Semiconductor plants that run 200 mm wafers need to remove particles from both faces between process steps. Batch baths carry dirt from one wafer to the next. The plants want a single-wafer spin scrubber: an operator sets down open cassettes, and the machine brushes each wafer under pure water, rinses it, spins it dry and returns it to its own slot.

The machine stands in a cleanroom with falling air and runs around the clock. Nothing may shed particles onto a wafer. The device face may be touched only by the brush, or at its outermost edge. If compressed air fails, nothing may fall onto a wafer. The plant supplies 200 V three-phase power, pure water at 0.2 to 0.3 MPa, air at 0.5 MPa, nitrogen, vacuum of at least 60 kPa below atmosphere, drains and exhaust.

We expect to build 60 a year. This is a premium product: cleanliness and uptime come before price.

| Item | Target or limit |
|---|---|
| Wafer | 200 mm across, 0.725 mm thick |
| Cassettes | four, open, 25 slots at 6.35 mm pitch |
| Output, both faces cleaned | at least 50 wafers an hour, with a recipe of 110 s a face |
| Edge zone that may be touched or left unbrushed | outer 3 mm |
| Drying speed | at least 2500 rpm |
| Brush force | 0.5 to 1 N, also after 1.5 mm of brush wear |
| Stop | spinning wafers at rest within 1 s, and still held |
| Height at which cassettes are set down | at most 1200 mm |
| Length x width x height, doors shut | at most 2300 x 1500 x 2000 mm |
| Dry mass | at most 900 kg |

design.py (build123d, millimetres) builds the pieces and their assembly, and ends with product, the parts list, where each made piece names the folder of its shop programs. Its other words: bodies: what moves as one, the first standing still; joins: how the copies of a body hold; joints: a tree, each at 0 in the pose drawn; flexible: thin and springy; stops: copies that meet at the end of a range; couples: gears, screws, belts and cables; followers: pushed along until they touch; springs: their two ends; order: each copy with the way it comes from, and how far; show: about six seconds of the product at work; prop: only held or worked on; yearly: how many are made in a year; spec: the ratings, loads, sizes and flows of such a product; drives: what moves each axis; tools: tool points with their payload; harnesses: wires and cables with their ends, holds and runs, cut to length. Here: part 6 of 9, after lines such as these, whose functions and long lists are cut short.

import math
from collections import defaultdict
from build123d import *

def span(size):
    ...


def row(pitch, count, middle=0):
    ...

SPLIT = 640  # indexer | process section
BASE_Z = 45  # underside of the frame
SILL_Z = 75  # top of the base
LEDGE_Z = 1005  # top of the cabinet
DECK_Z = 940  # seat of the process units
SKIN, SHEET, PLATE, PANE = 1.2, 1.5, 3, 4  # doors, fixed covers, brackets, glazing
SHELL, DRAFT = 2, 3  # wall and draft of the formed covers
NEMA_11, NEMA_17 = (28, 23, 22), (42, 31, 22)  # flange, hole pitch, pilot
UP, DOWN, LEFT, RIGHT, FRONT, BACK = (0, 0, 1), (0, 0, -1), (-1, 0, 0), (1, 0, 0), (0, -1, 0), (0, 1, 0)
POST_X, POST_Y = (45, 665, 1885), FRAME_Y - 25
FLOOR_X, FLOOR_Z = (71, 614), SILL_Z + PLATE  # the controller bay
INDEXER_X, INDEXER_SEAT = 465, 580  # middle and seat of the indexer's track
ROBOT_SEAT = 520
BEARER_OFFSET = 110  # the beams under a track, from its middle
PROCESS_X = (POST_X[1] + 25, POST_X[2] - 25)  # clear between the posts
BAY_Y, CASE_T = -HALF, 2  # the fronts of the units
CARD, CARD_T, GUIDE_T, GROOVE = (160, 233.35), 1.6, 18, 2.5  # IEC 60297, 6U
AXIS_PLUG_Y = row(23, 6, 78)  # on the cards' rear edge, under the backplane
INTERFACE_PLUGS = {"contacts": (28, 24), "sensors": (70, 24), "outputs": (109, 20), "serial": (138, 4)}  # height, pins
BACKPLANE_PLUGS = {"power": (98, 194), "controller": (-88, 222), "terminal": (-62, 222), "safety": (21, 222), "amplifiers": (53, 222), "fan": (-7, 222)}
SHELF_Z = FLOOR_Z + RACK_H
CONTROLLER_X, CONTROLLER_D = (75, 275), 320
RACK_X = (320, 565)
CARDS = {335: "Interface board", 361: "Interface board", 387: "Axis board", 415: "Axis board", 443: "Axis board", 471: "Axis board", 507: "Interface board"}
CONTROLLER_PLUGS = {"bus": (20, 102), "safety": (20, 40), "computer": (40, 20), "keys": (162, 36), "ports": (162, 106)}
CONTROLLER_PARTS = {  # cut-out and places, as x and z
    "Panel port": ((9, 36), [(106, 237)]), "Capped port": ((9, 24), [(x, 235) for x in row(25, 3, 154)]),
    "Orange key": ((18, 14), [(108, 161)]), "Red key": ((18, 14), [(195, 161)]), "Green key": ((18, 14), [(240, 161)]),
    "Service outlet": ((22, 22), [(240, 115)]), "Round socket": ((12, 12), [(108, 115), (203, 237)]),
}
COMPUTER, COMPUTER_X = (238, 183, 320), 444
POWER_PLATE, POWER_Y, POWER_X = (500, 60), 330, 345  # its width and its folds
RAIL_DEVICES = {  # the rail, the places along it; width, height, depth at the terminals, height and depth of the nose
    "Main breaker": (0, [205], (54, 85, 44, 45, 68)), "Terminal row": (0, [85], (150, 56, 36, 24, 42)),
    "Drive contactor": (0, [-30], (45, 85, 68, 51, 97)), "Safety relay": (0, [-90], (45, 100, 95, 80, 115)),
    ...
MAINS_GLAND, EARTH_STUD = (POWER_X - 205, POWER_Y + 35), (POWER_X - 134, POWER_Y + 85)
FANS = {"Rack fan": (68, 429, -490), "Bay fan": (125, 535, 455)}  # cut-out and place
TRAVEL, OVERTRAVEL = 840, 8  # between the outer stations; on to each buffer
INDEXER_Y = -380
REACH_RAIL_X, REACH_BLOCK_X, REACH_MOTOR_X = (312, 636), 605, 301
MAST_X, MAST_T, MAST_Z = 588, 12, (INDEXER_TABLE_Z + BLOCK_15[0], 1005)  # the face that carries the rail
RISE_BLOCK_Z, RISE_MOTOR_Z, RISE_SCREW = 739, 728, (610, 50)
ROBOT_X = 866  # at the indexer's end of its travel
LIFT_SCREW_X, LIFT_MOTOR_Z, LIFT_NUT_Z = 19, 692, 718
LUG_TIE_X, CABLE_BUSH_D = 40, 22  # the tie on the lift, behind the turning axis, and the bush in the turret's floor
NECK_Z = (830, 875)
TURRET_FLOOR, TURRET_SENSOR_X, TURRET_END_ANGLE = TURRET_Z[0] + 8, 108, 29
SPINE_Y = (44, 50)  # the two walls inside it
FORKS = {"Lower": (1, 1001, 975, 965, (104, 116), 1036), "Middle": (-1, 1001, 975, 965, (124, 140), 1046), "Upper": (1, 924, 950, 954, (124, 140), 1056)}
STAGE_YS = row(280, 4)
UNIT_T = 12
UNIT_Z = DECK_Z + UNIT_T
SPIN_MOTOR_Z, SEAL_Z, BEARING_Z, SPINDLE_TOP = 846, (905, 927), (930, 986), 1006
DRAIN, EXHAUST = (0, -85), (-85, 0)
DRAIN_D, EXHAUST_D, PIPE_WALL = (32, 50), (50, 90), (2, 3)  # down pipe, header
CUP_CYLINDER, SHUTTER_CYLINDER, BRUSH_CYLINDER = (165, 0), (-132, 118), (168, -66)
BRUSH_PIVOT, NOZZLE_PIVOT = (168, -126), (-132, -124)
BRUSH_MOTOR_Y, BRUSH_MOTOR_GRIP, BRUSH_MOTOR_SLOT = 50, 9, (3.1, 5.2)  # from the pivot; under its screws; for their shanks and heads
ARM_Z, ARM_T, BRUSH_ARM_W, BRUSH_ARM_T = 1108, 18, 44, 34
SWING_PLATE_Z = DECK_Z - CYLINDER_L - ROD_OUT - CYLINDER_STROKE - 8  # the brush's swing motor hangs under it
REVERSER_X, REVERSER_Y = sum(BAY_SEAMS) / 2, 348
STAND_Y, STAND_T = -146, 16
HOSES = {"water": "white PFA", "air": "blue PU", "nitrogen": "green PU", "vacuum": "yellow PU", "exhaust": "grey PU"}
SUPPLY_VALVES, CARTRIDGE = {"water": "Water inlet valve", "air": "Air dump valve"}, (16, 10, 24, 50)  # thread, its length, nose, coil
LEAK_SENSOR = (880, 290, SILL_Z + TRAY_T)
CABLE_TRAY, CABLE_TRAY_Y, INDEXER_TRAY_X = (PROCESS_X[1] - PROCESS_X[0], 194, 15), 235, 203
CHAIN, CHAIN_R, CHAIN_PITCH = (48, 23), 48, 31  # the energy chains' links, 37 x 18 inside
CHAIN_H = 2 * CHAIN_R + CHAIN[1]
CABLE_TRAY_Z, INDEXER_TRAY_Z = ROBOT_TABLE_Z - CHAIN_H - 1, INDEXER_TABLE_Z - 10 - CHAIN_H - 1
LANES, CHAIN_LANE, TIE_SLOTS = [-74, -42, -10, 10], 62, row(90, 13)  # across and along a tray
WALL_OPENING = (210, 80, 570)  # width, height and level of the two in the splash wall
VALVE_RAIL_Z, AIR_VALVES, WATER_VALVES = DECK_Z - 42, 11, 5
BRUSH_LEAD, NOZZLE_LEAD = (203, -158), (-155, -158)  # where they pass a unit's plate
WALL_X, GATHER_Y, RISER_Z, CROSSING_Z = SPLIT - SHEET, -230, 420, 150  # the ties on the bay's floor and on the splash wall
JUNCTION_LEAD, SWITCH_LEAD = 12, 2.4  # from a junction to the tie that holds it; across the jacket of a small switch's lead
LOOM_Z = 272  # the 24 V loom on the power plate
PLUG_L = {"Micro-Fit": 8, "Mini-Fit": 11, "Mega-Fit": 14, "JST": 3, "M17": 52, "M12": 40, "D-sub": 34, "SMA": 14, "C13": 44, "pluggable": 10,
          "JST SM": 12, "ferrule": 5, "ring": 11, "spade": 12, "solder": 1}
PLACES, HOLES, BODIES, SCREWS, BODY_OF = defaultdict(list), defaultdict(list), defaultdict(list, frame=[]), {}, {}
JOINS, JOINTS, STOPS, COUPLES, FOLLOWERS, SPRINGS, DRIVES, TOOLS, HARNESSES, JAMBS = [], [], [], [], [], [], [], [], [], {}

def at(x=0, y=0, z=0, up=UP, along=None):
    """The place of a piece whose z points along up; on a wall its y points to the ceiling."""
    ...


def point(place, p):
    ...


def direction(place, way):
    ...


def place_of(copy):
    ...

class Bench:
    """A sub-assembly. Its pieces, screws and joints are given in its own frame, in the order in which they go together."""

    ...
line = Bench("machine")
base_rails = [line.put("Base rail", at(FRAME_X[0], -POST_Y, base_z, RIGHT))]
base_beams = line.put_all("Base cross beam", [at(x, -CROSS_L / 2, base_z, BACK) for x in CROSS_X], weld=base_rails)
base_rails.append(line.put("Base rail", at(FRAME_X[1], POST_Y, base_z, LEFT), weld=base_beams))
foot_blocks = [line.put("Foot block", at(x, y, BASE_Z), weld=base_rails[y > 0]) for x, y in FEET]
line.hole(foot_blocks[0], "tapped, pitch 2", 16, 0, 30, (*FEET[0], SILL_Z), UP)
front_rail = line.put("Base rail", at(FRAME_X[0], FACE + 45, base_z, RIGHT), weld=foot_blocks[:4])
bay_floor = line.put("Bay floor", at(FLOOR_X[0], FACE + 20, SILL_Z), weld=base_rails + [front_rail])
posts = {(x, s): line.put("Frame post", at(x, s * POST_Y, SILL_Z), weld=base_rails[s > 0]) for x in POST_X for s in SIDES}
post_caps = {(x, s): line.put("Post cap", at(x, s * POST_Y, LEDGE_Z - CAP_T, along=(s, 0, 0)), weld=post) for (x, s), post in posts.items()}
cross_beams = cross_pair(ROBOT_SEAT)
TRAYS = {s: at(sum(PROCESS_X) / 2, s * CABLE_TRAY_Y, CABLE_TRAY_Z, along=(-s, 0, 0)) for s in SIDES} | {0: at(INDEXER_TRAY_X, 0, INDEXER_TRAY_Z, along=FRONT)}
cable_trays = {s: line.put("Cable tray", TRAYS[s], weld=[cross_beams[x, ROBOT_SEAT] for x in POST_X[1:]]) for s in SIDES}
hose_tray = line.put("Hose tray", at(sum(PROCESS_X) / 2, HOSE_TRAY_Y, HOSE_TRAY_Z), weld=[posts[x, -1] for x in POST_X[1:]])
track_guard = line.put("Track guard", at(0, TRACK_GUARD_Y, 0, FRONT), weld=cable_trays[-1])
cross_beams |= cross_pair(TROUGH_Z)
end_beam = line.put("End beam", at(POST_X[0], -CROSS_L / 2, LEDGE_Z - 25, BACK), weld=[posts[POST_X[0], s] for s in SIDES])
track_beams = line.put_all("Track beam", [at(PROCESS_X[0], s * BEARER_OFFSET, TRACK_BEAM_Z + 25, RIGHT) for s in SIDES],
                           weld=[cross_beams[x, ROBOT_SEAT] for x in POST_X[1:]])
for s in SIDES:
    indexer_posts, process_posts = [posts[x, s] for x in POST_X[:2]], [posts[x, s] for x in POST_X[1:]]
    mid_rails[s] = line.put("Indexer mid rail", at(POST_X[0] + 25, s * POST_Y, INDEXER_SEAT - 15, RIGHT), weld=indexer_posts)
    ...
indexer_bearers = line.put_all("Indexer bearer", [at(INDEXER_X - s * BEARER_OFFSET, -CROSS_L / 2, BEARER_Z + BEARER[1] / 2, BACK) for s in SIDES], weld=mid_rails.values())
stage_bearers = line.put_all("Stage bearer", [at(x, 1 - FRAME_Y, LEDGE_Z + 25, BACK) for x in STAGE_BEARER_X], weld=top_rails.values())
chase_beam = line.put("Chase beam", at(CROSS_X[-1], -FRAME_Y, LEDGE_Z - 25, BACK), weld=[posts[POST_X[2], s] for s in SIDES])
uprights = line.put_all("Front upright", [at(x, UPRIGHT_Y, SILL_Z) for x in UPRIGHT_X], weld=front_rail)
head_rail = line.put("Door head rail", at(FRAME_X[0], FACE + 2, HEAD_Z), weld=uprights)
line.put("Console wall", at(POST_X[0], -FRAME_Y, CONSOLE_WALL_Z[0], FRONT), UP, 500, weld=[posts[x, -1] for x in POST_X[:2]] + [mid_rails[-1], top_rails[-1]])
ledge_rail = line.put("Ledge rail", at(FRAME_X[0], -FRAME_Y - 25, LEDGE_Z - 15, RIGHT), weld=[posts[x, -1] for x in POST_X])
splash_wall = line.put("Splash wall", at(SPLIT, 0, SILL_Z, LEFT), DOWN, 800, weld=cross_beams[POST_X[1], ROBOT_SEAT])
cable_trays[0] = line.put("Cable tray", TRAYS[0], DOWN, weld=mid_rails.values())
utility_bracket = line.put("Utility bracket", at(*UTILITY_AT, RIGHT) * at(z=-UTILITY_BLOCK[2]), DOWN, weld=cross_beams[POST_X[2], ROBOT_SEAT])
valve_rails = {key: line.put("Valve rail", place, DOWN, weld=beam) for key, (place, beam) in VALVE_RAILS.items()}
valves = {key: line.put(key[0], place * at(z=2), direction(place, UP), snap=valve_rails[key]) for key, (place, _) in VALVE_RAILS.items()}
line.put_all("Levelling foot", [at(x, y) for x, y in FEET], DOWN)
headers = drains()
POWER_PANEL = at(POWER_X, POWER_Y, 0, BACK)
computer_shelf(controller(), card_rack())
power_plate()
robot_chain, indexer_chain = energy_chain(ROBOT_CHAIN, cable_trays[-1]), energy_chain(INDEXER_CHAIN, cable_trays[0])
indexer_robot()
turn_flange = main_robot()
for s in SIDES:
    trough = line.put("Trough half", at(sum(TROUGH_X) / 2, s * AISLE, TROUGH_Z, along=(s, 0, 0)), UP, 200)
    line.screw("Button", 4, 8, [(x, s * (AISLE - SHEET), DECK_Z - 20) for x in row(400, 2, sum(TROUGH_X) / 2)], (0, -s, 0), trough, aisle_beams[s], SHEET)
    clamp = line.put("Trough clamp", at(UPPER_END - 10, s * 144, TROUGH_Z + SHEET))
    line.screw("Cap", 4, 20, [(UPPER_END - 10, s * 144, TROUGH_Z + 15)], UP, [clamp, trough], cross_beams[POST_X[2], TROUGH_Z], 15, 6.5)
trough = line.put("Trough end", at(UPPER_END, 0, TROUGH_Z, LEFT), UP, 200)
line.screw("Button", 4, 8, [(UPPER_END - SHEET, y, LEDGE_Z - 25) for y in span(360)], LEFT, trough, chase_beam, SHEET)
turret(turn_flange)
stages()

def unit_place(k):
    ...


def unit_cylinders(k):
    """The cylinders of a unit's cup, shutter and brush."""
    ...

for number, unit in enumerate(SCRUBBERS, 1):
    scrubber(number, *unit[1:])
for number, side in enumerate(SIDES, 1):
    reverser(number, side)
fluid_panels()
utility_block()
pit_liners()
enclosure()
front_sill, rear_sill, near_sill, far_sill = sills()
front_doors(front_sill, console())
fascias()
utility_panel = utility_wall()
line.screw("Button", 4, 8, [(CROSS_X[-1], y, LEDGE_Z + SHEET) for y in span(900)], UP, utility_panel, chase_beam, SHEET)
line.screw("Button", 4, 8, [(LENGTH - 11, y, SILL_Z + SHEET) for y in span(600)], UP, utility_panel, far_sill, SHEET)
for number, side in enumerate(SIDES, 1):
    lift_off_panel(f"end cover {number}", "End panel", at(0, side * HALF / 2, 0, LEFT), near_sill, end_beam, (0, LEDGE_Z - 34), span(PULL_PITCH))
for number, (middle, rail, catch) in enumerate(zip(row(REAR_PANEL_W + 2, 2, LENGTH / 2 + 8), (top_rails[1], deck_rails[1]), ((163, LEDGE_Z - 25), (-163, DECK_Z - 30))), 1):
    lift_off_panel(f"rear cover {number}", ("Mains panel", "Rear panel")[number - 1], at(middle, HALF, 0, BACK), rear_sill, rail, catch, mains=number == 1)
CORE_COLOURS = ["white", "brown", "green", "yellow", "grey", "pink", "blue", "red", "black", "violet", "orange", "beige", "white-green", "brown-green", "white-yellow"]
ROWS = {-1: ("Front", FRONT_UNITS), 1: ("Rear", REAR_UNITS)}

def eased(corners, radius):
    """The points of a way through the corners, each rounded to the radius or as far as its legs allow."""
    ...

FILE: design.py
class Harness(Bench):
    """Ends are given in the frame of the piece that they are on, holds and ways in the frame of origin."""

    def __init__(self, name, after, radius, origin=Location()):
        super().__init__(name, origin)
        self.radius, self.stations, self.tails, self.junctions = radius, {}, {}, {}
        self.entry = {"name": name, "after": after, "ends": {}, "holds": {}, "runs": [], "wires": [], "cables": []}
        HARNESSES.append(self.entry)

    def station(self, kind, p, way, entry):
        key = f"{'X' if kind == 'ends' else 'H'}{len(self.entry[kind]) + 1}"
        self.entry[kind][key], self.stations[key] = entry, (Vector(p), Vector(way).normalized())
        return key

    def spot(self, key):
        return point(self.origin.inverse(), self.stations[key][0])

    def end(self, copy, by, p, out, across=RIGHT, **more):
        place = place_of(copy)
        p, out, across = point(place, p), direction(place, out), direction(place, BACK if abs(out[0]) and across == RIGHT else across)
        return self.station("ends", Vector(p) + Vector(out) * PLUG_L.get(by.split()[0], 0), out,
                            {"on": copy, "by": by, "at": p, "out": out, "row": across, "keyed": "numbered sleeves", **more})

    def plug(self, board, number, p, out, **more):
        """p is where the wires leave the plug."""
        out = direction(place_of(board), out)
        return self.station("ends", point(place_of(board), p), out,
                            {"board": board, "ref": f"J{number}", "out": out, "keyed": "numbered sleeves", "fitted_in_place": True, **more})

    def loose(self, by, p, way):
        p, way = point(self.origin, p), direction(self.origin, way)
        return self.station("ends", p, way, {"by": by, "at": p, "along" if by == "strip" else "out": way})

    def junction(self, hold, by="splice", rise=0, **more):
        """Just ahead of a hold a trunk cable parts into its branches."""
        via, (p, along) = next(run["via"] for run in self.entry["runs"] if run["via"][-1] == hold), self.stations[hold]
        corners = [corner for corner in via[2:-1] if (p - Vector(corner)).length > 2 * JUNCTION_LEAD]
        along *= math.copysign(1, along.dot(p - Vector(corners[-1] if corners else self.stations[via[0]][0])))
        p, along = point(at(z=rise), p - along * JUNCTION_LEAD), direction(Location(), along)
        key = self.station("ends", p, along, {"by": by, "at": p, "along": along, **more})
        via[1:], self.junctions[key] = [round(via[1] - JUNCTION_LEAD, 1), *corners, key], {}
        self.run(key, hold)
        return key

    def pin(self, end, net, numbers, k):
        """At a junction the like nets meet."""
        if end in self.junctions:
            return self.junctions[end].setdefault(net, len(self.junctions[end]) + 1)
        return numbers[k] if numbers else k + 1

    def pigtail(self, copy, lead, by, p, way, **more):
        """A unit's own lead, which gets its plug after it is threaded, and meets this harness at p, coming against way.
        Gives the plug of this harness, and the lead as a harness with its plug and its root."""
        tail = Harness(f"{copy} lead", self.entry["after"], self.radius, self.origin)
        root, p, way = tail.end(copy, "lead", *lead, **more), Vector(point(self.origin, p)), Vector(direction(self.origin, way))
        mine, its = (h.station("ends", p + out * PLUG_L[by.rstrip(" 234")], out, {"by": by, "at": tuple(p), "out": tuple(out), "keyed": "numbered sleeves"})
                     for h, out in ((self, -way), (tail, way)))
        self.entry["ends"][mine]["mates"] = f"{tail.name}.{its}"
        tail.entry["ends"][its].update(mates=f"{self.name}.{mine}", fitted_in_place=True)
        self.tails[mine] = tail, its, root
        return mine, tail, its, root

    def hold(self, p, along, **how):
        p, along = point(self.origin, p), direction(self.origin, Vector(along).normalized())
        return self.station("holds", p, along, {**how, "at": p, "along": along})

    def stick(self, copy, p, along):
        """A self-adhesive mount."""
        return self.hold(p, along, by="tape", on=copy)

    def lace(self, copy, sheet, p, face, along, thick, pitch=0):
        """A tie through two holes beside the point p of a sheet, round a bundle of that thickness."""
        for side in span(pitch or max(10, thick)):
            self.hole(copy, "clear", 5, 0, sheet, Vector(p) + Vector(face).cross(Vector(along)) * side, face)
        return self.hold(Vector(p) + Vector(face) * (thick / 2), along, tie=copy)

    def run(self, first, *way, radius=None, slack=0, **how):
        """From one end or hold by way of corners to the next; gives that one."""
        *corners, last = way
        radius, corners = radius or self.radius, [Vector(point(self.origin, p)) for p in corners]
        corners = [self.stations[first][0], *corners, self.stations[last][0]]
        for key in (first, last):
            p, out = self.stations[key]
            ahead, either_side = corners[1] - p, "out" not in self.entry["ends"].get(key, {})
            if either_side and out.dot(ahead) < 0:
                out = -out
            if 12 < out.get_angle(ahead) < (89 if either_side else 180):
                corners.insert(1, p + out * min(radius, ahead.length / 3))
            corners.reverse()
        points = eased(corners, radius)
        led = points[:1]
        for p in points[1:]:
            if min((p - led[-1]).length, (p - points[-1]).length) > radius / 2:
                led.append(p)
        length = sum((b - a).length for a, b in zip(points, points[1:]))
        length = math.ceil(length + slack) if led[1:] else round(length + 0.1, 1)
        self.entry["runs"].append({"via": [first, length, *[[round(v, 1) for v in p] for p in led[1:]], last], **how})
        return last

    def wires(self, size, first, last, nets, amps, pins=None, to=None):
        """nets: net and colour of each wire."""
        for k, (net, colour) in enumerate(nets):
            self.entry["wires"].append([net, f"{first}.{self.pin(first, net, pins, k)}", f"{last}.{self.pin(last, net, to, k)}", f"{size} {colour}", amps])
        for key, numbers in ((first, pins), (last, to)):
            if key in self.tails:
                self.tails[key][0].wires(size, *self.tails[key][1:], nets, amps, numbers, numbers)

    def cable(self, kind, first, last, nets, amps, pins=None, to=None, **more):
        cores = [[net, str(self.pin(first, net, pins, k)), str(self.pin(last, net, to, k)), "green-yellow" if net == "PE" else CORE_COLOURS[k],
                  amps[k] if isinstance(amps, list) else amps] for k, net in enumerate(nets)]
        self.entry["cables"].append({"kind": f"{len(nets)}x{kind}", "from": first, "to": last, "cores": cores, **more})
        if last in self.tails:
            self.tails[last][0].cable(kind, *self.tails[last][1:], nets, amps, to, to, **more)

    def ready_made(self, kind, d, first, last, **more):
        self.entry["cables"].append({"kind": kind, "d": d, "from": first, "to": last, **more})

    def hose(self, medium, d, first, last):
        self.ready_made(f"{HOSES[medium]} hose {d}x{max(2.5, d - 2)}", d, first, last)

    def fitting(self, copy, p, out):
        """A tube's end, given in the frame of origin."""
        local = place_of(copy).inverse() * self.origin
        return self.end(copy, "fitting", point(local, p), direction(local, out), fitted_in_place=True)

    def axis_plug(self, card, k):
        return self.plug(f"Axis board-{card}", k + 1, (CARD[0] + PLUG_L["Micro-Fit"], AXIS_PLUG_Y[k - 1], 5.3), RIGHT)

    def field_plug(self, card, use):
        return self.plug(f"Interface board-{card}", list(INTERFACE_PLUGS).index(use) + 2, (CARD[0] + PLUG_L["Micro-Fit"], INTERFACE_PLUGS[use][0], 5.3), RIGHT)

    def backplane_plug(self, use):
        return self.plug("Backplane-1", list(BACKPLANE_PLUGS).index(use) + len(CARDS) + 1, (*BACKPLANE_PLUGS[use], -20 if use == "power" else -16), DOWN)

    def controller_plug(self, use):
        return self.plug("Controller board-1", list(CONTROLLER_PLUGS).index(use) + 1, (*CONTROLLER_PLUGS[use], 16 if use == "bus" else 10), UP, after="Round socket-2")

    def terminals(self, copy, side, pitch, u=0, back=12):
        """Screw terminals on the upper or lower side of a device on a rail."""
        _, height, shoulder, _, _ = RAIL_DEVICES[copy.rpartition("-")[0]][2]
        return self.end(copy, "ferrule", (u, side * height / 2, shoulder + 5.5 - back), (0, side, 0), pitch=pitch)

    def stepper(self, plug, k, motor, brake=False, encoder=True, amps=0.85):
        """The encoder talks on one differential pair, twisted under a foil of its own that ends on the ground pin."""
        nets = {6: f"B2_{k}", 7: f"B1_{k}", 8: f"A1_{k}", 9: f"A2_{k}"}
        nets |= {1: "+5V", 2: f"ENC_A{k}", 3: f"ENC_B{k}", 4: "GND"} if encoder else {}  # absolute: no homing run
        nets |= {5: "VM", 10: f"BRAKE{k}"} if brake else {}
        self.cable("0.14 screened robot cable with a screened twisted pair" if encoder else "0.14 robot cable", plug, motor, list(nets.values()),
                   [amps if 6 <= pin <= 9 else 0.15 for pin in nets], list(nets))
        return list(nets.values())

    def servo(self, plug, k, motor, kind, amps, d, brake=False):
        """The encoder's pair is twisted under a screen of its own, which has its own pin; the outer screen goes with the earth core."""
        nets = [f"M{k}_{net}" for net in "UVW"] + ["PE"] + [f"M{k}_{net}" for net in ("DATA_SCREEN", "DATA+", "DATA-") + ("BRAKE+", "BRAKE-") * brake]
        self.cable(f"{kind} with a screened twisted pair", plug, motor, nets, [amps] * 3 + [0, 0, 0.1, 0.1, 0.25, 0.25], d=d)

    def stepper_socket(self, copy, frame, length, socket=-1, pins=8):
        return self.end(copy, f"JST PHD {pins}", (0, socket * (frame[0] / 2 + 4), 4.5 - length), (0, socket, 0))

    def gather(self, plugs, thick, **how):
        """A card's cables meet in a tie on the floor behind it."""
        tie = self.lace(bay_floor, PLATE, (self.stations[plugs[0]][0].X, GATHER_Y, FLOOR_Z), UP, BACK, thick)
        for plug in plugs:
            self.run(plug, tie, **how)
        return tie

    def wall_tie(self, y, z, along, thick):
        return self.lace(splash_wall, SHEET, (WALL_X, y, z), LEFT, along, thick, 10 if thick < 12 else 12)

    def tray_ties(self, s, lane, slots, thick):
        ties = [self.hold(point(TRAYS[s], (TIE_SLOTS[k], lane, min(thick / 2, 4.5))), direction(TRAYS[s], RIGHT), tie=cable_trays[s]) for k in slots]
        for a, b in zip(ties, ties[1:]):
            self.run(a, b, cover="ties")
        return ties

    def through_wall(self, riser, s, lane, slots, thick):
        """From a tie on the splash wall over the beam and along a lane of a row's tray; gives the ties there."""
        ties, y = self.tray_ties(s, lane, [k if s < 0 else -1 - k for k in slots], thick), s * (CABLE_TRAY_Y - lane)
        top = WALL_OPENING[2] - WALL_OPENING[1] / 2 + thick / 2 + 12
        self.run(riser, (WALL_X - thick / 2, y, RISER_Z + 15), (WALL_X - 52, y, top - 15), (PROCESS_X[0], y, top + 4), ties[0], cover="ties")
        return ties

    def to_row(self, start, turn_y, s, lane, slots, thick):
        """The same from a tie on the floor."""
        (x, _, z), y = self.stations[start][0], s * (CABLE_TRAY_Y - lane)
        if s > 0:
            start = self.run(start, self.lace(bay_floor, PLATE, (x, turn_y - 110, FLOOR_Z), UP, BACK, thick), cover="ties")
        riser = self.run(start, (x, turn_y, z), (WALL_X - 48, turn_y, z), (WALL_X - 40, (turn_y + y) / 2, 220), (WALL_X - thick / 2, y, 300),
                         self.wall_tie(y, RISER_Z, UP, thick), cover="ties")
        return self.through_wall(riser, s, lane, slots, thick)

    def drop(self, ties, *way, **how):
        """A branch out of a row's tray, from the last tie before the first corner of its way."""
        x = point(self.origin, way[0])[0]
        tie = ([key for key in ties if self.stations[key][0].X < x - 70] or ties[:1])[-1]
        p = self.stations[tie][0]
        return self.run(tie, point(self.origin.inverse(), (max(x - 30, p.X + 1.6 * self.radius), p.Y, p.Z)), *way, **how)


def amplifier_socket(h, k, by, depth):
    return h.end(f"Servo amplifier-{k}", by, (8, -RAIL_DEVICES["Servo amplifier"][2][1] / 2, depth), FRONT)


def panel_link(name, first, last, corners, size, nets, amps):
    """Wires bent by hand from one device of the power panel to another. first and last: what Harness.terminals takes."""
    h = Harness(name, "Mains gland-1", 20, POWER_PANEL)
    start = h.terminals(*first)
    h.wires(size, start, h.run(start, *corners, h.terminals(*last), dressed=True), nets, amps)


def loop_through(h, sockets, drop):
    """From each amplifier's plug to the next one's."""
    for a, b in zip(sockets, sockets[1:]):
        h.run(a, *[point(h.origin.inverse(), h.stations[key][0] - Vector(0, 0, drop)) for key in (a, b)], b, radius=drop)
    return zip(sockets, sockets[1:])


PHASES, EARTH = [("L1", "brown"), ("L2", "black"), ("L3", "grey")], [("PE", "green-yellow")]
CASE_OPENING = (CONTROLLER_X[1], BAY_Y + CONTROLLER_D - 60, FLOOR_Z + 70)


def into_controller(dy, dz):
    x, y, z = CASE_OPENING
    return (x + 24, y + 70, z + dz), (x + 24, y + dy, z + dz), (x - 50, y + dy, z + dz)

def mains_wiring():
    """The terminal row bridges its terminals of one net: L1, L2, L3, the branch's B1 and B2, and earth."""
    h = Harness("Mains inlet", "Mains gland-1", 18)
    feed, strip = h.loose("open", (MAINS_GLAND[0], MAINS_GLAND[1], BASE_Z - 20), UP), h.loose("strip", (*MAINS_GLAND, FLOOR_Z + 20), UP)
    h.run(h.run(feed, h.hold((*MAINS_GLAND, SILL_Z - 9), UP, by="Mains gland-1")), strip)
    h.cable("4 cable", feed, strip, [net for net, _ in PHASES + EARTH], [9, 9, 9, 0])
    h.origin = POWER_PANEL
    h.wires("4 mm2", strip, h.run(strip, h.terminals("Main breaker-1", -1, 18), dressed=True), PHASES, 9)
    h.wires("4 mm2", strip, h.run(strip, (205, 125, 35), (153, 135, 31), h.terminals("Terminal row-1", -1, 6.2, 68), dressed=True), EARTH, 0, [4])

    h = Harness("Earth bond", "Mains gland-1", 18, POWER_PANEL)  # to the welded frame; the earth terminals bond the plate through its rail
    stud, terminal = h.end("Earth stud-1", "ring M5", (0, 0, 3), FRONT, UP), h.terminals("Terminal row-1", -1, 6.2, 49)
    h.wires("4 mm2", stud, h.run(stud, (134, FLOOR_Z + 4, 29.5), terminal, dressed=True), EARTH, 0)

    row_of_terminals, branch = "Terminal row-1", [("B1", "brown"), ("B2", "black")]
    panel_link("Main breaker link", ("Main breaker-1", 1, 18), (row_of_terminals, 1, 6.2, 62), [(205, 305, 39), (147, 305, 31)], "4 mm2", PHASES, 9)
    panel_link("Contactor feed", (row_of_terminals, -1, 6.2, -20), ("Drive contactor-1", -1, 11, 5.5), [(65, 112, 31), (-24, 112, 63)], "4 mm2", PHASES, 7)
    panel_link("Branch feed", (row_of_terminals, 1, 6.2, 20), ("Branch breaker-1", -1, 18), [], "4 mm2", PHASES[:2], 5.5)
    panel_link("Branch return", ("Branch breaker-1", 1, 18), (row_of_terminals, 1, 6.2, -13), [(105, 522, 39), (72, 522, 39)], "1.5 mm2", branch, 5.5)
    panel_link("Transformer feed", (row_of_terminals, 1, 6.2, 40), ("Control transformer-1", -1, 8, -30), [(125, 330, 40), (155, 345, 55)], "1.5 mm2", branch + EARTH, 3.5)
    panel_link("Supply feed", (row_of_terminals, 1, 6.2, -35), ("Control supply-1", 1, 8, -28, 90), [(50, 280, 20), (-208, 308, 24)], "1.5 mm2", branch + EARTH, 2.5)
    panel_link("Secondary earth", ("Control transformer-1", 1, 8, 20), ("Control transformer-1", 1, 8, -20), [(205, 525, 55.5), (165, 525, 55.5)], "1.5 mm2", [("N100>PE", "green-yellow")], 0)

    h = Harness("Amplifier supply", "Mains gland-1", 22, POWER_PANEL)
    amplifiers = [amplifier_socket(h, k, "Mega-Fit 2x4", 36) for k in (4, 3, 2, 1)]
    contactor = h.run(amplifiers[0], (35, 300, 45), (-24, 295, 63), h.terminals("Drive contactor-1", 1, 11, 5.5), dressed=True)
    earth = h.run(amplifiers[0], h.terminals(row_of_terminals, 1, 6.2, -55), dressed=True)
    switched = [(f"T{k}", colour) for k, (_, colour) in enumerate(PHASES, 1)]
    h.wires("AWG12", contactor, amplifiers[0], switched, 7)
    h.wires("AWG12", earth, amplifiers[0], EARTH, 0, to=[4])
    for a, b in loop_through(h, amplifiers, 32):
        h.wires("AWG12", a, b, switched + EARTH, 5, [5, 6, 7, 8])

    h = Harness("Appliance cords", "Mains gland-1", 32, POWER_PANEL)
    transformer = h.terminals("Control transformer-1", -1, 6.2, 16)
    edge = h.run(transformer, (201, 345, 55), (195, 325, 8), h.lace("Power plate-1", PLATE, (242, 325, 0), UP, RIGHT, 12))
    h.origin = Location()
    floor = [h.lace(bay_floor, PLATE, (150, y, FLOOR_Z), UP, BACK, 12) for y in (150, -90)]
    h.run(edge, (58, POWER_Y + 6, 325), (58, POWER_Y - 80, 295), (150, 210, FLOOR_Z + 6), floor[0], cover="ties")
    h.run(*floor, cover="ties")
    fork = h.run(floor[1], (150, -135, FLOOR_Z + 6), h.hold((150, -135, 230), UP), cover="ties")
    generator = h.run(fork, (110, -160, SHELF_Z + 27), h.end("Sonic generator-1", "C13", (0, 120, 25), BACK))
    computer = h.run(fork, (170, -135, 330), (COMPUTER_X - 80, -150, SHELF_Z + 102), h.end("Computer-1", "C13", (-80, 100, -COMPUTER[2]), DOWN))
    outlet = h.run(fork, (150, -135, 275), (290, -190, 275), *into_controller(10, -12), (225, -480, 115), h.end("Service outlet-1", "spade 4.8", (0, 0, -22), DOWN, pitch=7.5), radius=24)
    h.cable("1 cable", transformer, generator, ["B1", "B2", "PE"], [2, 2, 0])
    for load, pins in ((computer, [4, 5, 6]), (outlet, [7, 8, 9])):
        h.cable("0.75 cable", transformer, load, ["L100", "N100", "PE"], [1.5, 1.5, 0], pins)


def low_voltage_wiring():
    """At a stop the safety relay cuts the sonic generator at once, and the drives brake. Half a second later it takes the amplifiers'
    torque off and drops both contactors. The 24 V of the steppers and of the water and supply valves pass a pole of each."""
    second, u = "Stepper contactor-1", RAIL_DEVICES["Stepper contactor"][1][0]
    panel_link("Drive supply link", ("Control supply-1", 1, 8, 36, 45), (second, 1, 8, 0, 6), [(-144, 298, 77.5), (u, 298, 45.5)], "2.5 mm2", [("BUS_24V", "red")], 11)
    panel_link("Contactor link", (second, -1, 8, 0, 6), ("Drive contactor-1", -1, 11, -16.5), [(u, 112, 45.5), (-46.5, 112, 63)], "2.5 mm2", [("CUT_24V", "red")], 11)
    panel_link("Stepper contactor coil", ("Safety relay-1", 1, 3.5, -15, 20), (second, 1, 7, 0, 26), [(-105, 288, 82.5), (u + 4, 288, 25.5)], "0.5 mm2",
               [("SECOND_COIL", "violet"), ("GND", "blue")], 0.1)
    panel_link("Stepper contactor feedback", ("Safety relay-1", -1, 3.5, -12, 40), (second, -1, 7, 0, 26), [(-102, 130, 62.5), (u, 130, 25.5)], "0.5 mm2",
               [("MIRROR_C", "white"), ("MIRROR_D", "brown")], 0.03)
    panel_link("Contactor coil", ("Safety relay-1", 1, 3.5, 0, 70), ("Drive contactor-1", 1, 22, 0, 40), [(-90, 285, 33), (-30, 285, 35)], "0.5 mm2",
               [("COIL", "violet"), ("GND", "blue")], 0.25)
    panel_link("Contactor feedback", ("Safety relay-1", -1, 3.5, 0, 70), ("Drive contactor-1", -1, 22, 0, 40), [(-90, 130, 33), (-30, 130, 35)], "0.5 mm2",
               [("MIRROR_A", "white"), ("MIRROR_B", "brown")], 0.03)
    h = Harness("24 V supply", "Mains gland-1", 20, POWER_PANEL)
    ties = [h.lace("Power plate-1", PLATE, (u, LOOM_Z, 0), UP, RIGHT, 10) for u in (238, 100, -5)]
    for a, b in zip(ties, ties[1:]):
        h.run(a, b, cover="ties")
    supply = h.run(ties[2], (-110, LOOM_Z, 6), (-150, 305, 15), (-158, 308, 92), h.terminals("Control supply-1", 1, 8, 22, 30), dressed=True)
    pole = h.run(ties[2], (-46, LOOM_Z + 4, 6), (-46, 305, 8), (-46.5, 305, 63), h.terminals("Drive contactor-1", 1, 11, -16.5), dressed=True)
    relay = h.run(ties[2], (-70, LOOM_Z + 4, 6), (-85, 310, 10), (-90, 310, 57), h.terminals("Safety relay-1", 1, 3.5, 0, 45))
    amplifiers = [amplifier_socket(h, k, "Micro-Fit 2x6", 76) for k in (4, 3, 2, 1)]
    h.run(ties[1], (62, LOOM_Z + 4, 6), (55, 315, 15), (36, 315, 78), amplifiers[0])
    fan, edge = h.end("Bay fan-1", "lead", (50, FANS["Bay fan"][0] / 2, -14), BACK), h.lace("Power plate-1", PLATE, (-239, 245, 0), UP, BACK, 5)
    h.run(h.run(fan, (-240, FLOOR_Z + 11, 4), edge), (-239, 305, 4), (-190, 305, 78), amplifiers[-1])
    h.cable("0.25 cable", amplifiers[-1], fan, ["AMPLIFIERS_24V", "GND"], 0.3, [5, 6])
    h.origin, h.radius = Location(), 32
    floor = [h.lace(bay_floor, PLATE, (230, y, FLOOR_Z), UP, BACK, 13) for y in (150, -70)]
    h.run(ties[0], (62, POWER_Y + 6, LOOM_Z), (62, POWER_Y - 66, LOOM_Z - 40), (230, 230, FLOOR_Z + 7), floor[0], cover="ties")
    h.run(*floor, cover="ties")
    shelf = h.run(floor[1], (230, -115, FLOOR_Z + 7), (260, -115, 250), (480, -170, SHELF_Z - 7), h.lace("Computer shelf-1", CASE_T, (480, -258, SHELF_Z), DOWN, BACK, 13), cover="ties")
    power, safety, bus = (h.run(shelf, h.backplane_plug(use)) for use in ("power", "safety", "amplifiers"))
    keys = h.run(floor[1], (230, -115, FLOOR_Z + 7), *into_controller(-12, -12), (205, -415, 226), h.controller_plug("safety"), radius=20)
    h.wires("2.5 mm2", supply, power, [("BUS_24V", "red"), ("GND", "blue"), ("GND", "blue")], 8)
    h.wires("2.5 mm2", pole, power, [("DRIVE_24V", "orange")], 11, to=[4])
    h.cable("0.34 cable", safety, relay, ["SAFETY_24V", "GND"], 0.4)
    h.cable("0.14 cable", keys, relay, ["START_A", "START_B", "SAFE_IN", "GND"], 0.02, to=[3, 4, 5, 6])
    for a, b in [(bus, amplifiers[0]), *loop_through(h, amplifiers, 28)]:
        h.cable("0.25 twisted pair cable", a, b, ["AMPLIFIERS_24V", "GND", "CANH", "CANL"], [1.3, 1.3, 0.05, 0.05], None if a == bus else [5, 6, 7, 8])
        h.cable("0.14 cable", relay if a == bus else a, b, ["STO_A", "STO_B"], 0.05, [7, 8] if a == bus else [11, 12], [9, 10])
    interlock = h.end("Sonic generator-1", "Micro-Fit 2x1", (22, 120, 58), BACK)
    x, _, z = h.spot(interlock)
    h.run(floor[1], (230, -115, FLOOR_Z + 7), (215, -105, 250), (x + 40, -95, z - 20), (x, -190, z), interlock)
    h.cable("0.14 cable", relay, interlock, ["RF_ENABLE_A", "RF_ENABLE_B"], 0.02, [9, 10])

    h = Harness("Rack fan lead", "Mains gland-1", 16)
    (side, _, y), wall, plug = FANS["Rack fan"], RACK_X[1] - CASE_T - 2, h.backplane_plug("fan")
    fan = h.end("Rack fan-1", "lead", (side / 2, -25, -5.5), RIGHT)
    low, high = (h.stick("Rack side-2", (wall, y + 25, FLOOR_Z + z), UP) for z in (70, 130))
    h.run(h.run(fan, (wall - 25, y + 25, FLOOR_Z + 3), (wall - 18, y + 25, FLOOR_Z + 35), low), high)
    h.run(high, (wall, y + 25, 232), (wall - 8, -365, 232), (h.spot(plug)[0], -360, 275), plug)
    h.cable("0.25 cable", plug, fan, ["FAN_24V", "GND"], 0.13)

    h = Harness("Controller bus", "@card rack unit", 22)
    bus = h.backplane_plug("controller")
    x, y, z = CASE_OPENING
    board = h.run(bus, (354, y - 12, 315), (x + 28, y - 12, 290), (x + 24, y - 12, z + 12), (x - 80, y - 12, z + 12), (190, -415, 288), h.controller_plug("bus"))
    h.cable("0.25 twisted pair cable", bus, board, ["CONTROLLER_24V>+24V", "GND", "CANH", "CANL"], [0.4, 0.4, 0.05, 0.05])


def controller_wiring():
    h = Harness("Controller keys", "Round socket-2", 14)
    plug = h.controller_plug("keys")
    fork = h.run(plug, (215, -557, 222), (200, -520, 222), h.hold((200, -520, 195), DOWN), cover="ties")
    for k, colour in enumerate(("Orange", "Red", "Green"), 1):
        x, z = CONTROLLER_PARTS[f"{colour} key"][1][0]
        key = h.run(fork, (200, -520, 175), (x, -540, z), h.end(f"{colour} key-1", "solder", (0, 0, -28), DOWN, pitch=4), dressed=True)
        h.cable("0.14 cable", plug, key, [f"KEY{k}_IN", "GND", "+24V", f"LAMP{k}_OUT"], 0.02, range(4 * k - 3, 4 * k + 1))
    h = Harness("Controller ports", "Round socket-2", 14)
    plug = h.controller_plug("ports")
    fork = h.run(plug, h.hold((215, -557, 292), LEFT))
    for k, copy in enumerate(["Panel port-1", "Capped port-1", "Capped port-2", "Capped port-3", "Round socket-1", "Round socket-2"], 1):
        x, _, z = place_of(copy).position
        socket = h.run(fork, (min(x, 195) - 20 * (z < 200), -552, 292), (x - 20 * (z < 200), -552, z), h.end(copy, "solder", (0, 0, -12), DOWN, BACK, pitch=2.8), dressed=True)
        nets = {5: ["PENDANT_IN", "GND"], 6: ["CANH", "CANL"]}.get(k, [f"TXD{k}", f"RXD{k}", "GND"])
        first = 1 + sum(len(cable["cores"]) for cable in h.entry["cables"])
        h.cable("0.08 cable", plug, socket, nets, 0.02, range(first, first + 3))


def chain_run(h, start, chain, offset, tray, table, thick):
    """Through an energy chain, that far off its middle. Gives the tie under the table."""
    outer, h.origin = h.origin, place_of(chain)
    fixed = h.lace(tray, CASE_T, (-CHAIN_PITCH - 10, offset, 0), UP, RIGHT, thick)
    moving = h.lace(table, 12, (-TRAVEL / 2 - CHAIN_PITCH - 10, offset, CHAIN_H + 1), DOWN, RIGHT, thick)
    h.run(start, fixed)
    h.run(fixed, *[(CHAIN_R, offset, z) for z in row(2 * CHAIN_R, 2, CHAIN_H / 2)], moving, radius=CHAIN_R, slack=4, chain=True, **{"in": chain})
    h.origin = outer
    return moving


def servo_wiring():
    h = Harness("Servo motors", "@reverser unit 2", 50)
    wall = [h.wall_tie(y, CROSSING_Z, BACK, thick) for y, thick in ((380, 22), (290, 22), (-80, 16), (-200, 12))]
    for a, b in zip(wall, wall[1:]):
        h.run(a, b, cover="ties")
    top = h.hold((WALL_X - 48, 460, 285), (2, 0, -1))
    h.run(top, (WALL_X - 11, 460, 266), (WALL_X - 11, 450, CROSSING_Z), wall[0], cover="ties")
    sockets = [amplifier_socket(h, k, "Mini-Fit 2x5", depth) for k in (4, 3, 2, 1) for depth in (112, 142)]
    for socket in sockets[1:]:
        x, y, _ = h.stations[socket][0]
        h.run(socket, (x, y, 303), top)

    def motor(copy, length):
        return h.end(copy, "M17 8", (39, 0, 23 - length), RIGHT, BACK)

    x, y, _ = h.stations[sockets[0]][0]
    post = h.run(sockets[0], (x, y, 285), (x + 30, 545, 285), (WALL_X - 2, 545, 330), h.stick(posts[POST_X[1], 1], (SPLIT - 3.8, 545, 420), UP))
    motors = [h.run(post, (WALL_X - 19, 500, 540), (WALL_X - 19, 490, 630), (WALL_X - 30, 547, 622), motor("Track motor case-1", 80))]
    for s, start, lane, slots in ((1, wall[1], LANES[3], (1, 4, 7, 10)), (-1, wall[3], LANES[1], (1, 4, 7, 10))):
        y = s * (CABLE_TRAY_Y - lane)
        riser = h.run(start, (WALL_X - 8, y, CROSSING_Z), h.wall_tie(y, RISER_Z, UP, 14), cover="ties")
        ties = h.through_wall(riser, s, lane, slots, 14)
        if s > 0:
            motors.append(h.drop(ties, (1782, y, 640), (1835, 100, 660), (1835, -150, 660), (1835, -150, 560), motor("Track motor case-2", 80)))
        for k in ROWS[s][1]:
            h.origin, z = unit_place(k), SPIN_MOTOR_Z - 77
            motors.append(h.drop(ties, (140, 20, 630), (140, 0, z), motor(f"Spin motor case-{k}", 100)))
        h.origin = Location()
    for k, (socket, end) in enumerate(zip(sockets, motors), 1):
        h.servo(socket, k, end, "0.5 screened hybrid cable", 2.8, 7.6)
    y = CHAIN_LANE + 10 - CABLE_TRAY_Y
    ties = h.through_wall(h.run(wall[2], (WALL_X - 6, y, CROSSING_Z), h.wall_tie(y, RISER_Z, UP, 10)), -1, CHAIN_LANE + 10, (1, 4), 10)
    table = chain_run(h, ties[-1], robot_chain, 12, cable_trays[-1], "Robot table-1", 10)
    turn = h.run(table, (728, y, 590), (728, -110, 700), (ROBOT_X - 20, -60, 735), (ROBOT_X - 20, -20, 770), h.end("Turn actuator case-1", "lead", (-20, -20, -65), DOWN))
    lead = h.end("Robot lift motor-1", "lead", (39, 0, -57), RIGHT)
    lift = h.run(table, (715, y, 590), (715, -90, 635), (745, 0, 635), lead)
    for k, end in enumerate((turn, lift), 7):
        h.servo(sockets[k - 1], k, end, "0.25 screened hybrid robot cable", 0.9, 6, brake=end == lift)


def sealed(h, k, spot, d=4):
    """A lead or tube is sealed with silicone where it passes a unit's plate."""
    h.hole(f"Unit plate-{k}", "clear", d + 0.5, 0, UNIT_T, (*spot, UNIT_Z), UP)
    return h.hold((*spot, UNIT_Z - 2), UP, by="glue", on=f"Unit plate-{k}")


def up_the_drain(h, ties, k, side, thick):
    """A thin lead climbs a unit's drain pipe; gives the upper tie."""
    x = side * (DRAIN_D[0] + thick) / 2
    low, high = (h.hold((x, DRAIN[1], z), UP, tie=f"Drain pipe-{k}") for z in (610, 790))
    return h.run(h.drop(ties, (x, 40, 520), (x, DRAIN[1], 540), low), high)


def row_motor_wiring(s, card, turn_y, lane):
    name, units = ROWS[s]
    h = Harness(f"{name} row motors", "@reverser unit 2", 45)
    plugs = {k: h.axis_plug(card, k) for k in range(1, 7)}
    ties = h.to_row(h.gather(list(plugs.values()), 15), turn_y, s, lane, (1, 2, 5, 7, 9, 10), 15)
    for first, k in zip((1, 4), units):
        h.origin, (x, y), (u, v) = unit_place(k), BRUSH_PIVOT, NOZZLE_PIVOT
        brush = h.drop(ties, (x, 60, 560), (x, 10, SWING_PLATE_Z - 75), h.stepper_socket(f"Swing motor case-{2 * k - 1}", NEMA_17, 80, 1), slack=30)
        nozzle = h.drop(ties, (u - 4, 60, 600), (u, v + 72, 700), (u, v + 72, DECK_Z - 75.5), h.stepper_socket(f"Swing motor case-{2 * k}", NEMA_17, 80, 1))
        pipe = up_the_drain(h, ties, k, 1, 4)
        lead, tail, plug, root = h.pigtail(f"Brush motor case-{k}", ((0, NEMA_11[0] / 2 + 2, -31), DOWN), "JST SM 4", (110, BRUSH_LEAD[1], 850), RIGHT)
        h.run(pipe, (22, DRAIN[1] - 10, 850), (40, BRUSH_LEAD[1], 850), lead)
        seal = tail.run(plug, (*BRUSH_LEAD, 850), sealed(tail, k, BRUSH_LEAD))
        tail.run(seal, (*BRUSH_LEAD, 1290), (x, y + BRUSH_MOTOR_Y - 16, 1290), root)
        h.hole(f"Brush arm cover-{k}", "clear", 4.5, 0, SHELL, (x, y + BRUSH_MOTOR_Y - 16, ARM_Z + BRUSH_ARM_T + 39), UP)
        for n, motor in enumerate((brush, nozzle, lead), first):
            h.stepper(plugs[n], n, motor, encoder=motor != lead)


def row_signal_wiring(s, card, turn_y, lane):
    name, units = ROWS[s]
    h, r = Harness(f"{name} row valves and switches", "@reverser unit 2", 35), 1 + (s > 0)
    contacts, outputs = h.field_plug(card, "contacts"), h.field_plug(card, "outputs")
    sensors = [h.field_plug(card, "sensors")] if s > 0 else []
    supplies = [h.axis_plug(3, 6)] if s < 0 else []
    ties = h.to_row(h.gather([contacts, outputs] + sensors + supplies, 14), turn_y, s, lane, (1, 2, 4, 7, 10), 14)
    for plug in supplies:  # a stop or a leak shuts the water off and vents the cylinders
        y, level = s * (CABLE_TRAY_Y - lane), ROBOT_SEAT + 3
        beam = h.drop(ties, (PROCESS_X[1] - 70, y, level), h.stick(cross_beams[POST_X[2], ROBOT_SEAT], (POST_X[2] - 10, y, level), RIGHT))
        for piece in SUPPLY_VALVES.values():
            coil = h.end(f"{piece}-1", "spade 4.8", (0, 0, CARTRIDGE[3]), UP, pitch=8, after="@utility wall")
            h.run(beam, (POST_X[2] + 25, y, level), (*h.spot(coil)[:2], level + 20), coil, radius=22)
            h.cable("0.14 cable", plug, coil, ["VM", "BRAKE6"], 0.075, [5, 10])
    for plug in sensors:
        x, y, _ = LEAK_SENSOR
        sensor_cable(h, plug, 0, h.drop(ties, (x, 352, 515), (x, 352, 440), (x, y, 370), h.end("Leak sensor-1", "lead", (0, 0, 16), UP), radius=25))
    switches = []
    for k in units:
        h.origin, (x, y) = unit_place(k), SHUTTER_CYLINDER
        cup, shutter, brush = (h.end(copy, "lead", (u, -12, -45), FRONT) for copy, u in zip(unit_cylinders(k), row(20, 3)))
        fork = h.drop(ties, (182, 40, 590), (182, -33, 720), h.hold((168, -33, 820), UP))
        for lead, u in ((cup, CUP_CYLINDER[0] - 20), (brush, BRUSH_CYLINDER[0] + 20)):
            h.run(fork, (u, -33, DECK_Z - 45), lead, radius=18)
        h.drop(ties, (x, y - 40, 620), (x, y - 40, DECK_Z - 45), shutter, radius=25)
        switches += [cup, shutter, brush]
    h.origin, y = at(REVERSER_X, s * REVERSER_Y, along=(-s, 0, 0)), STAND_Y - STAND_T - 10
    h.hole(f"Reverser base-{r}", "clear", 10, 0, UNIT_T, (0, y, UNIT_Z), UP)
    lead, tail, plug, root = h.pigtail(f"Flip actuator case-{r}", ((0, -31, -10), FRONT), "JST SM 3", (0, -45, 860), UP)
    switches.append(h.drop(ties, (0, -45, 620), lead))
    under = tail.run(plug, (0, -45, DECK_Z - 3), tail.stick(f"Reverser base-{r}", (0, -95, DECK_Z - 2), FRONT))
    tail.run(under, (0, y - 2, DECK_Z - 15), root, radius=20)
    junction = h.junction(ties[1], rise=2.5)
    contact_trunk(h, contacts, junction, range(1, 2 * len(switches) + 1))
    for k, lead in enumerate(switches):
        h.cable("0.14 cable", junction, lead, ["+24V", f"IN{2 * k + 1}", f"IN{2 * k + 2}"], 0.01)
    air = h.drop(ties, (-85, 84, 620), h.end(f"Air valve terminal-{r}", "D-sub 15", (-85, -25, 22), FRONT))
    water = h.drop(ties, (-95, -20, 620), (-95, -180, 760), h.end(f"Water valve block-{r}", "M12 8", (95, -25, 20), FRONT))
    # at a stop the water valves lose their supply; the air valves keep theirs, so that no cylinder starts and the chucks keep their vacuum
    for valves, first, count, common, net, amps in ((air, 1, AIR_VALVES, 19, "+24V", 0.042), (water, AIR_VALVES + 1, WATER_VALVES, 18, "VM", 0.125)):
        pins = list(range(first, first + count))
        h.cable("0.14 cable", outputs, valves, [f"OUT{pin}" for pin in pins] + [net], [amps] * count + [amps * count], pins + [common])


def robot_wiring():
    """The fork motors' cables lose their jackets at a tie on the lift. Loose fine-stranded wires and thin screened pairs take the turret's twist."""
    h, lane = Harness("Robot motors", "@fork drives", 45), CHAIN_LANE - 10
    plugs = {k: h.axis_plug(3, k) for k in range(2, 6)}
    ties = h.to_row(h.gather(list(plugs.values()), 12), -110, -1, lane, (1, 4), 12)
    table, y = chain_run(h, ties[-1], robot_chain, -8, cable_trays[-1], "Robot table-1", 12), lane - CABLE_TRAY_Y
    h.origin, z = at(ROBOT_X, along=LEFT), LIFT_NUT_Z + 30
    lug = h.run(table, (138, -y, 588), (150, 90, 700), (122, 0, z + 4), h.lace("Lift nut lug-1", 22, (LUG_TIE_X, 0, z), UP, RIGHT, 8), radius=50)
    strip = h.junction(lug, "strip", rise=1, body=BODY_OF["Lift nut lug-1"])
    spine = h.run(lug, (17, 0, z + 4), (0, 0, NECK_Z[0]), (0, 0, TURRET_FLOOR + 30), h.lace("Single spine wall-1", 6, (0, -SPINE_Y[0], 980), BACK, UP, 8), radius=22, slack=1)
    for k, (side, rail_z, belt_z, *_) in enumerate(sorted(FORKS.values(), key=lambda fork: -fork[0]), 1):
        toward = math.copysign(1, belt_z - rail_z)
        motor = h.run(spine, (0, -40, 1012), (toward * 70, side * 8 - 8, 1006), h.stepper_socket(f"Fork motor case-{k}", NEMA_17, 34), radius=24, cover="braid")
        cores = list(zip(h.stepper(plugs[k + 1], k + 1, strip), CORE_COLOURS))
        h.wires("AWG26 flex", strip, motor, cores[:4], 0.85)
        h.wires("AWG26 flex", strip, motor, cores[4::3], 0.15, to=[5, 8])
        h.cable("0.08 screened twisted pair robot cable", strip, motor, [net for net, _ in cores[5:7]], 0.03, to=[6, 7], d=SWITCH_LEAD)
    sensor = h.run(spine, (0, -40, 1000), (50, -20, 995), (65, -10, 960), (TURRET_SENSOR_X, 0, 960), h.end("Wafer sensor-1", "lead", (0, 0, -25), DOWN), radius=18, cover="braid")
    nets = ["VM", "GND", "ENC_A5"]
    h.cable("0.14 robot cable", plugs[5], strip, nets, 0.02, [5, 4, 2])
    h.wires("AWG26 flex", strip, sensor, list(zip(nets, CORE_COLOURS)), 0.02)


def indexer_wiring():
    h, gap = Harness("Indexer motors", "@mapper head 4", 40), INDEXER_X - BEARER_OFFSET - 39
    plugs = {k: h.axis_plug(1, k) for k in (5, 6)}
    shelf = h.lace("Computer shelf-1", CASE_T, (405, -258, SHELF_Z), DOWN, BACK, 10)
    for plug in plugs.values():
        h.run(plug, shelf)
    tie, = h.tray_ties(0, CHAIN_LANE - 10, [7], 10)
    h.run(shelf, (405, -190, SHELF_Z - 5), (gap, -205, 470), (gap, -215, 600), (255, -165, 570), tie, cover="ties")
    table, x = chain_run(h, tie, indexer_chain, 0, cable_trays[0], "Indexer table-1", 10), INDEXER_TRAY_X + CHAIN_LANE
    h.origin = at(y=INDEXER_Y)
    reach = h.run(table, (x - 4, -112, 650), (x - 8, -118, 765), (REACH_MOTOR_X - 45.5, -45, 765), h.stepper_socket("Reach motor-1", NEMA_17, 50))
    mast = h.lace("Indexer mast-1", MAST_T, (MAST_X - MAST_T, 32, 775), LEFT, UP, 6)
    h.run(table, (x + 4, -122, 650), (x + 8, -110, 880), (MAST_X - MAST_T - 3, 32, 900), mast, radius=110)
    rise = h.run(mast, (MAST_X - 70, 42, 725), (MAST_X - 65, 50, RISE_MOTOR_Z - 55.5), h.stepper_socket("Rise motor-1", NEMA_17, 60, pins=10), radius=35)
    h.stepper(plugs[5], 5, reach, amps=1.7)
    h.stepper(plugs[6], 6, rise, brake=True, amps=1.7)
    hand_hose(h, tie, mast)

    h = Harness("Mapper motors", "@mapper head 4", 40)
    plugs = {k: h.axis_plug(1, k) for k in range(1, 5)}
    shelf = h.lace("Computer shelf-1", CASE_T, (380, -258, SHELF_Z), DOWN, BACK, 14)
    for plug in plugs.values():
        h.run(plug, shelf)
    fork = h.run(shelf, (380, -205, SHELF_Z - 7), (gap, -235, 470), (gap, -240, 600), h.hold((250, -240, 600), LEFT), cover="ties")
    ties, x = h.tray_ties(0, LANES[1], (7, 5, 2), 12), INDEXER_TRAY_X + LANES[1]
    h.run(fork, (x, -240, 560), ties[0], cover="ties")
    for k, (start, y) in enumerate(zip([fork] + ties, STAGE_YS), 1):
        socket = h.end(f"Mapper slide-{k}", "JST PHD 10", (0, -32, -100), DOWN)
        u, v, _ = h.stations[socket][0]
        h.stepper(plugs[k], k, h.run(start, (u, v, 610) if k == 1 else (x, v + 12 * (k == 2), INDEXER_TRAY_Z + 6), socket), brake=True)


def sonic_wiring():
    h = Harness("Sonic nozzles", "@reverser unit 2", 40)
    shelf = [h.lace("Computer shelf-1", CASE_T, (x, -255, SHELF_Z + CASE_T), UP, RIGHT, 12, 10) for x in (230, 580)]
    h.run(*shelf, cover="ties")
    y = CABLE_TRAY_Y - LANES[0]
    across = h.run(shelf[1], (WALL_X - 30, -255, SHELF_Z + 8), (WALL_X - 30, -120, 380), h.wall_tie(-60, 380, BACK, 9), cover="ties")
    ways = {-1: (shelf[1], (WALL_X - 8, -262, SHELF_Z + 8), (WALL_X - 5, -y, 375)), 1: (across, (WALL_X - 5, 130, 380), (WALL_X - 40, 190, 365), (WALL_X - 40, y, 345))}
    for s, (_, units) in ROWS.items():
        h.origin = Location()
        ties = h.through_wall(h.run(*ways[s], h.wall_tie(s * y, RISER_Z, UP, 9), cover="ties"), s, LANES[0], (1, 4, 7, 9), 9)
        for k in units:
            h.origin, (u, v) = Location(), NOZZLE_PIVOT
            source = h.end("Sonic generator-1", "SMA", (row(15, 4)[k - 1], 120, 85), BACK)
            x, _, z = h.stations[source][0]
            h.run(source, (x, -255, z), (175, -255, z - 30), shelf[0], radius=32)
            h.origin = unit_place(k)
            lead, tail, plug, root = h.pigtail(f"Sonic nozzle-{k}", ((0, -5, ARM_T + 3), FRONT), "SMA", (-90, NOZZLE_LEAD[1], 835), LEFT)
            h.run(up_the_drain(h, ties, k, -1, 5), (-20, DRAIN[1] - 8, 835), (-30, NOZZLE_LEAD[1], 835), lead)
            seal, top = tail.run(plug, (*NOZZLE_LEAD, 835), sealed(tail, k, NOZZLE_LEAD)), ARM_Z + ARM_T + 1.6
            tail.run(tail.run(seal, (*NOZZLE_LEAD, top + 60), (u, v + 30, top + 50), tail.hold((u, v + 110, top), BACK, tie=f"Nozzle arm-{k}")), root)
            h.ready_made("RG58 coax", 5, source, lead, amps=1)
            tail.ready_made("coax", 2.8, plug, root, amps=1)


def contact_trunk(h, plug, junction, inputs):
    """On an interface board's plug each pair of contacts follows a pin of 24 V."""
    h.cable("0.14 cable", plug, junction, ["+24V"] + [f"IN{n}" for n in inputs], [0.3] + [0.01] * len(inputs), [1] + [n + (n + 1) // 2 for n in inputs])


def sensor_trunk(h, first, junction, sensors):
    h.cable("0.14 cable", first, junction, ["+24V", "GND"] + [f"IN{17 + k}" for k in sensors], [0.04 * len(sensors)] * 2 + [0.01] * len(sensors),
            [1, 2] + [3 * k + 3 for k in sensors])


def sensor_cable(h, plug, k, end):
    h.cable("0.14 cable", plug, end, ["+24V", "GND", f"IN{17 + k}"], 0.04, range(3 * k + 1, 3 * k + 4))


def ledge_loom(h, start, corners, y, places, thick):
    """Along the underside of the ledge rail; gives the mounts."""
    mounts = [h.stick(ledge_rail, (x, y, LEDGE_Z - 30 - thick / 2), RIGHT) for x in places]
    h.run(start, *corners, mounts[0], cover="grey braid")
    for a, b in zip(mounts, mounts[1:]):
        h.run(a, b, cover="grey braid")
    return mounts
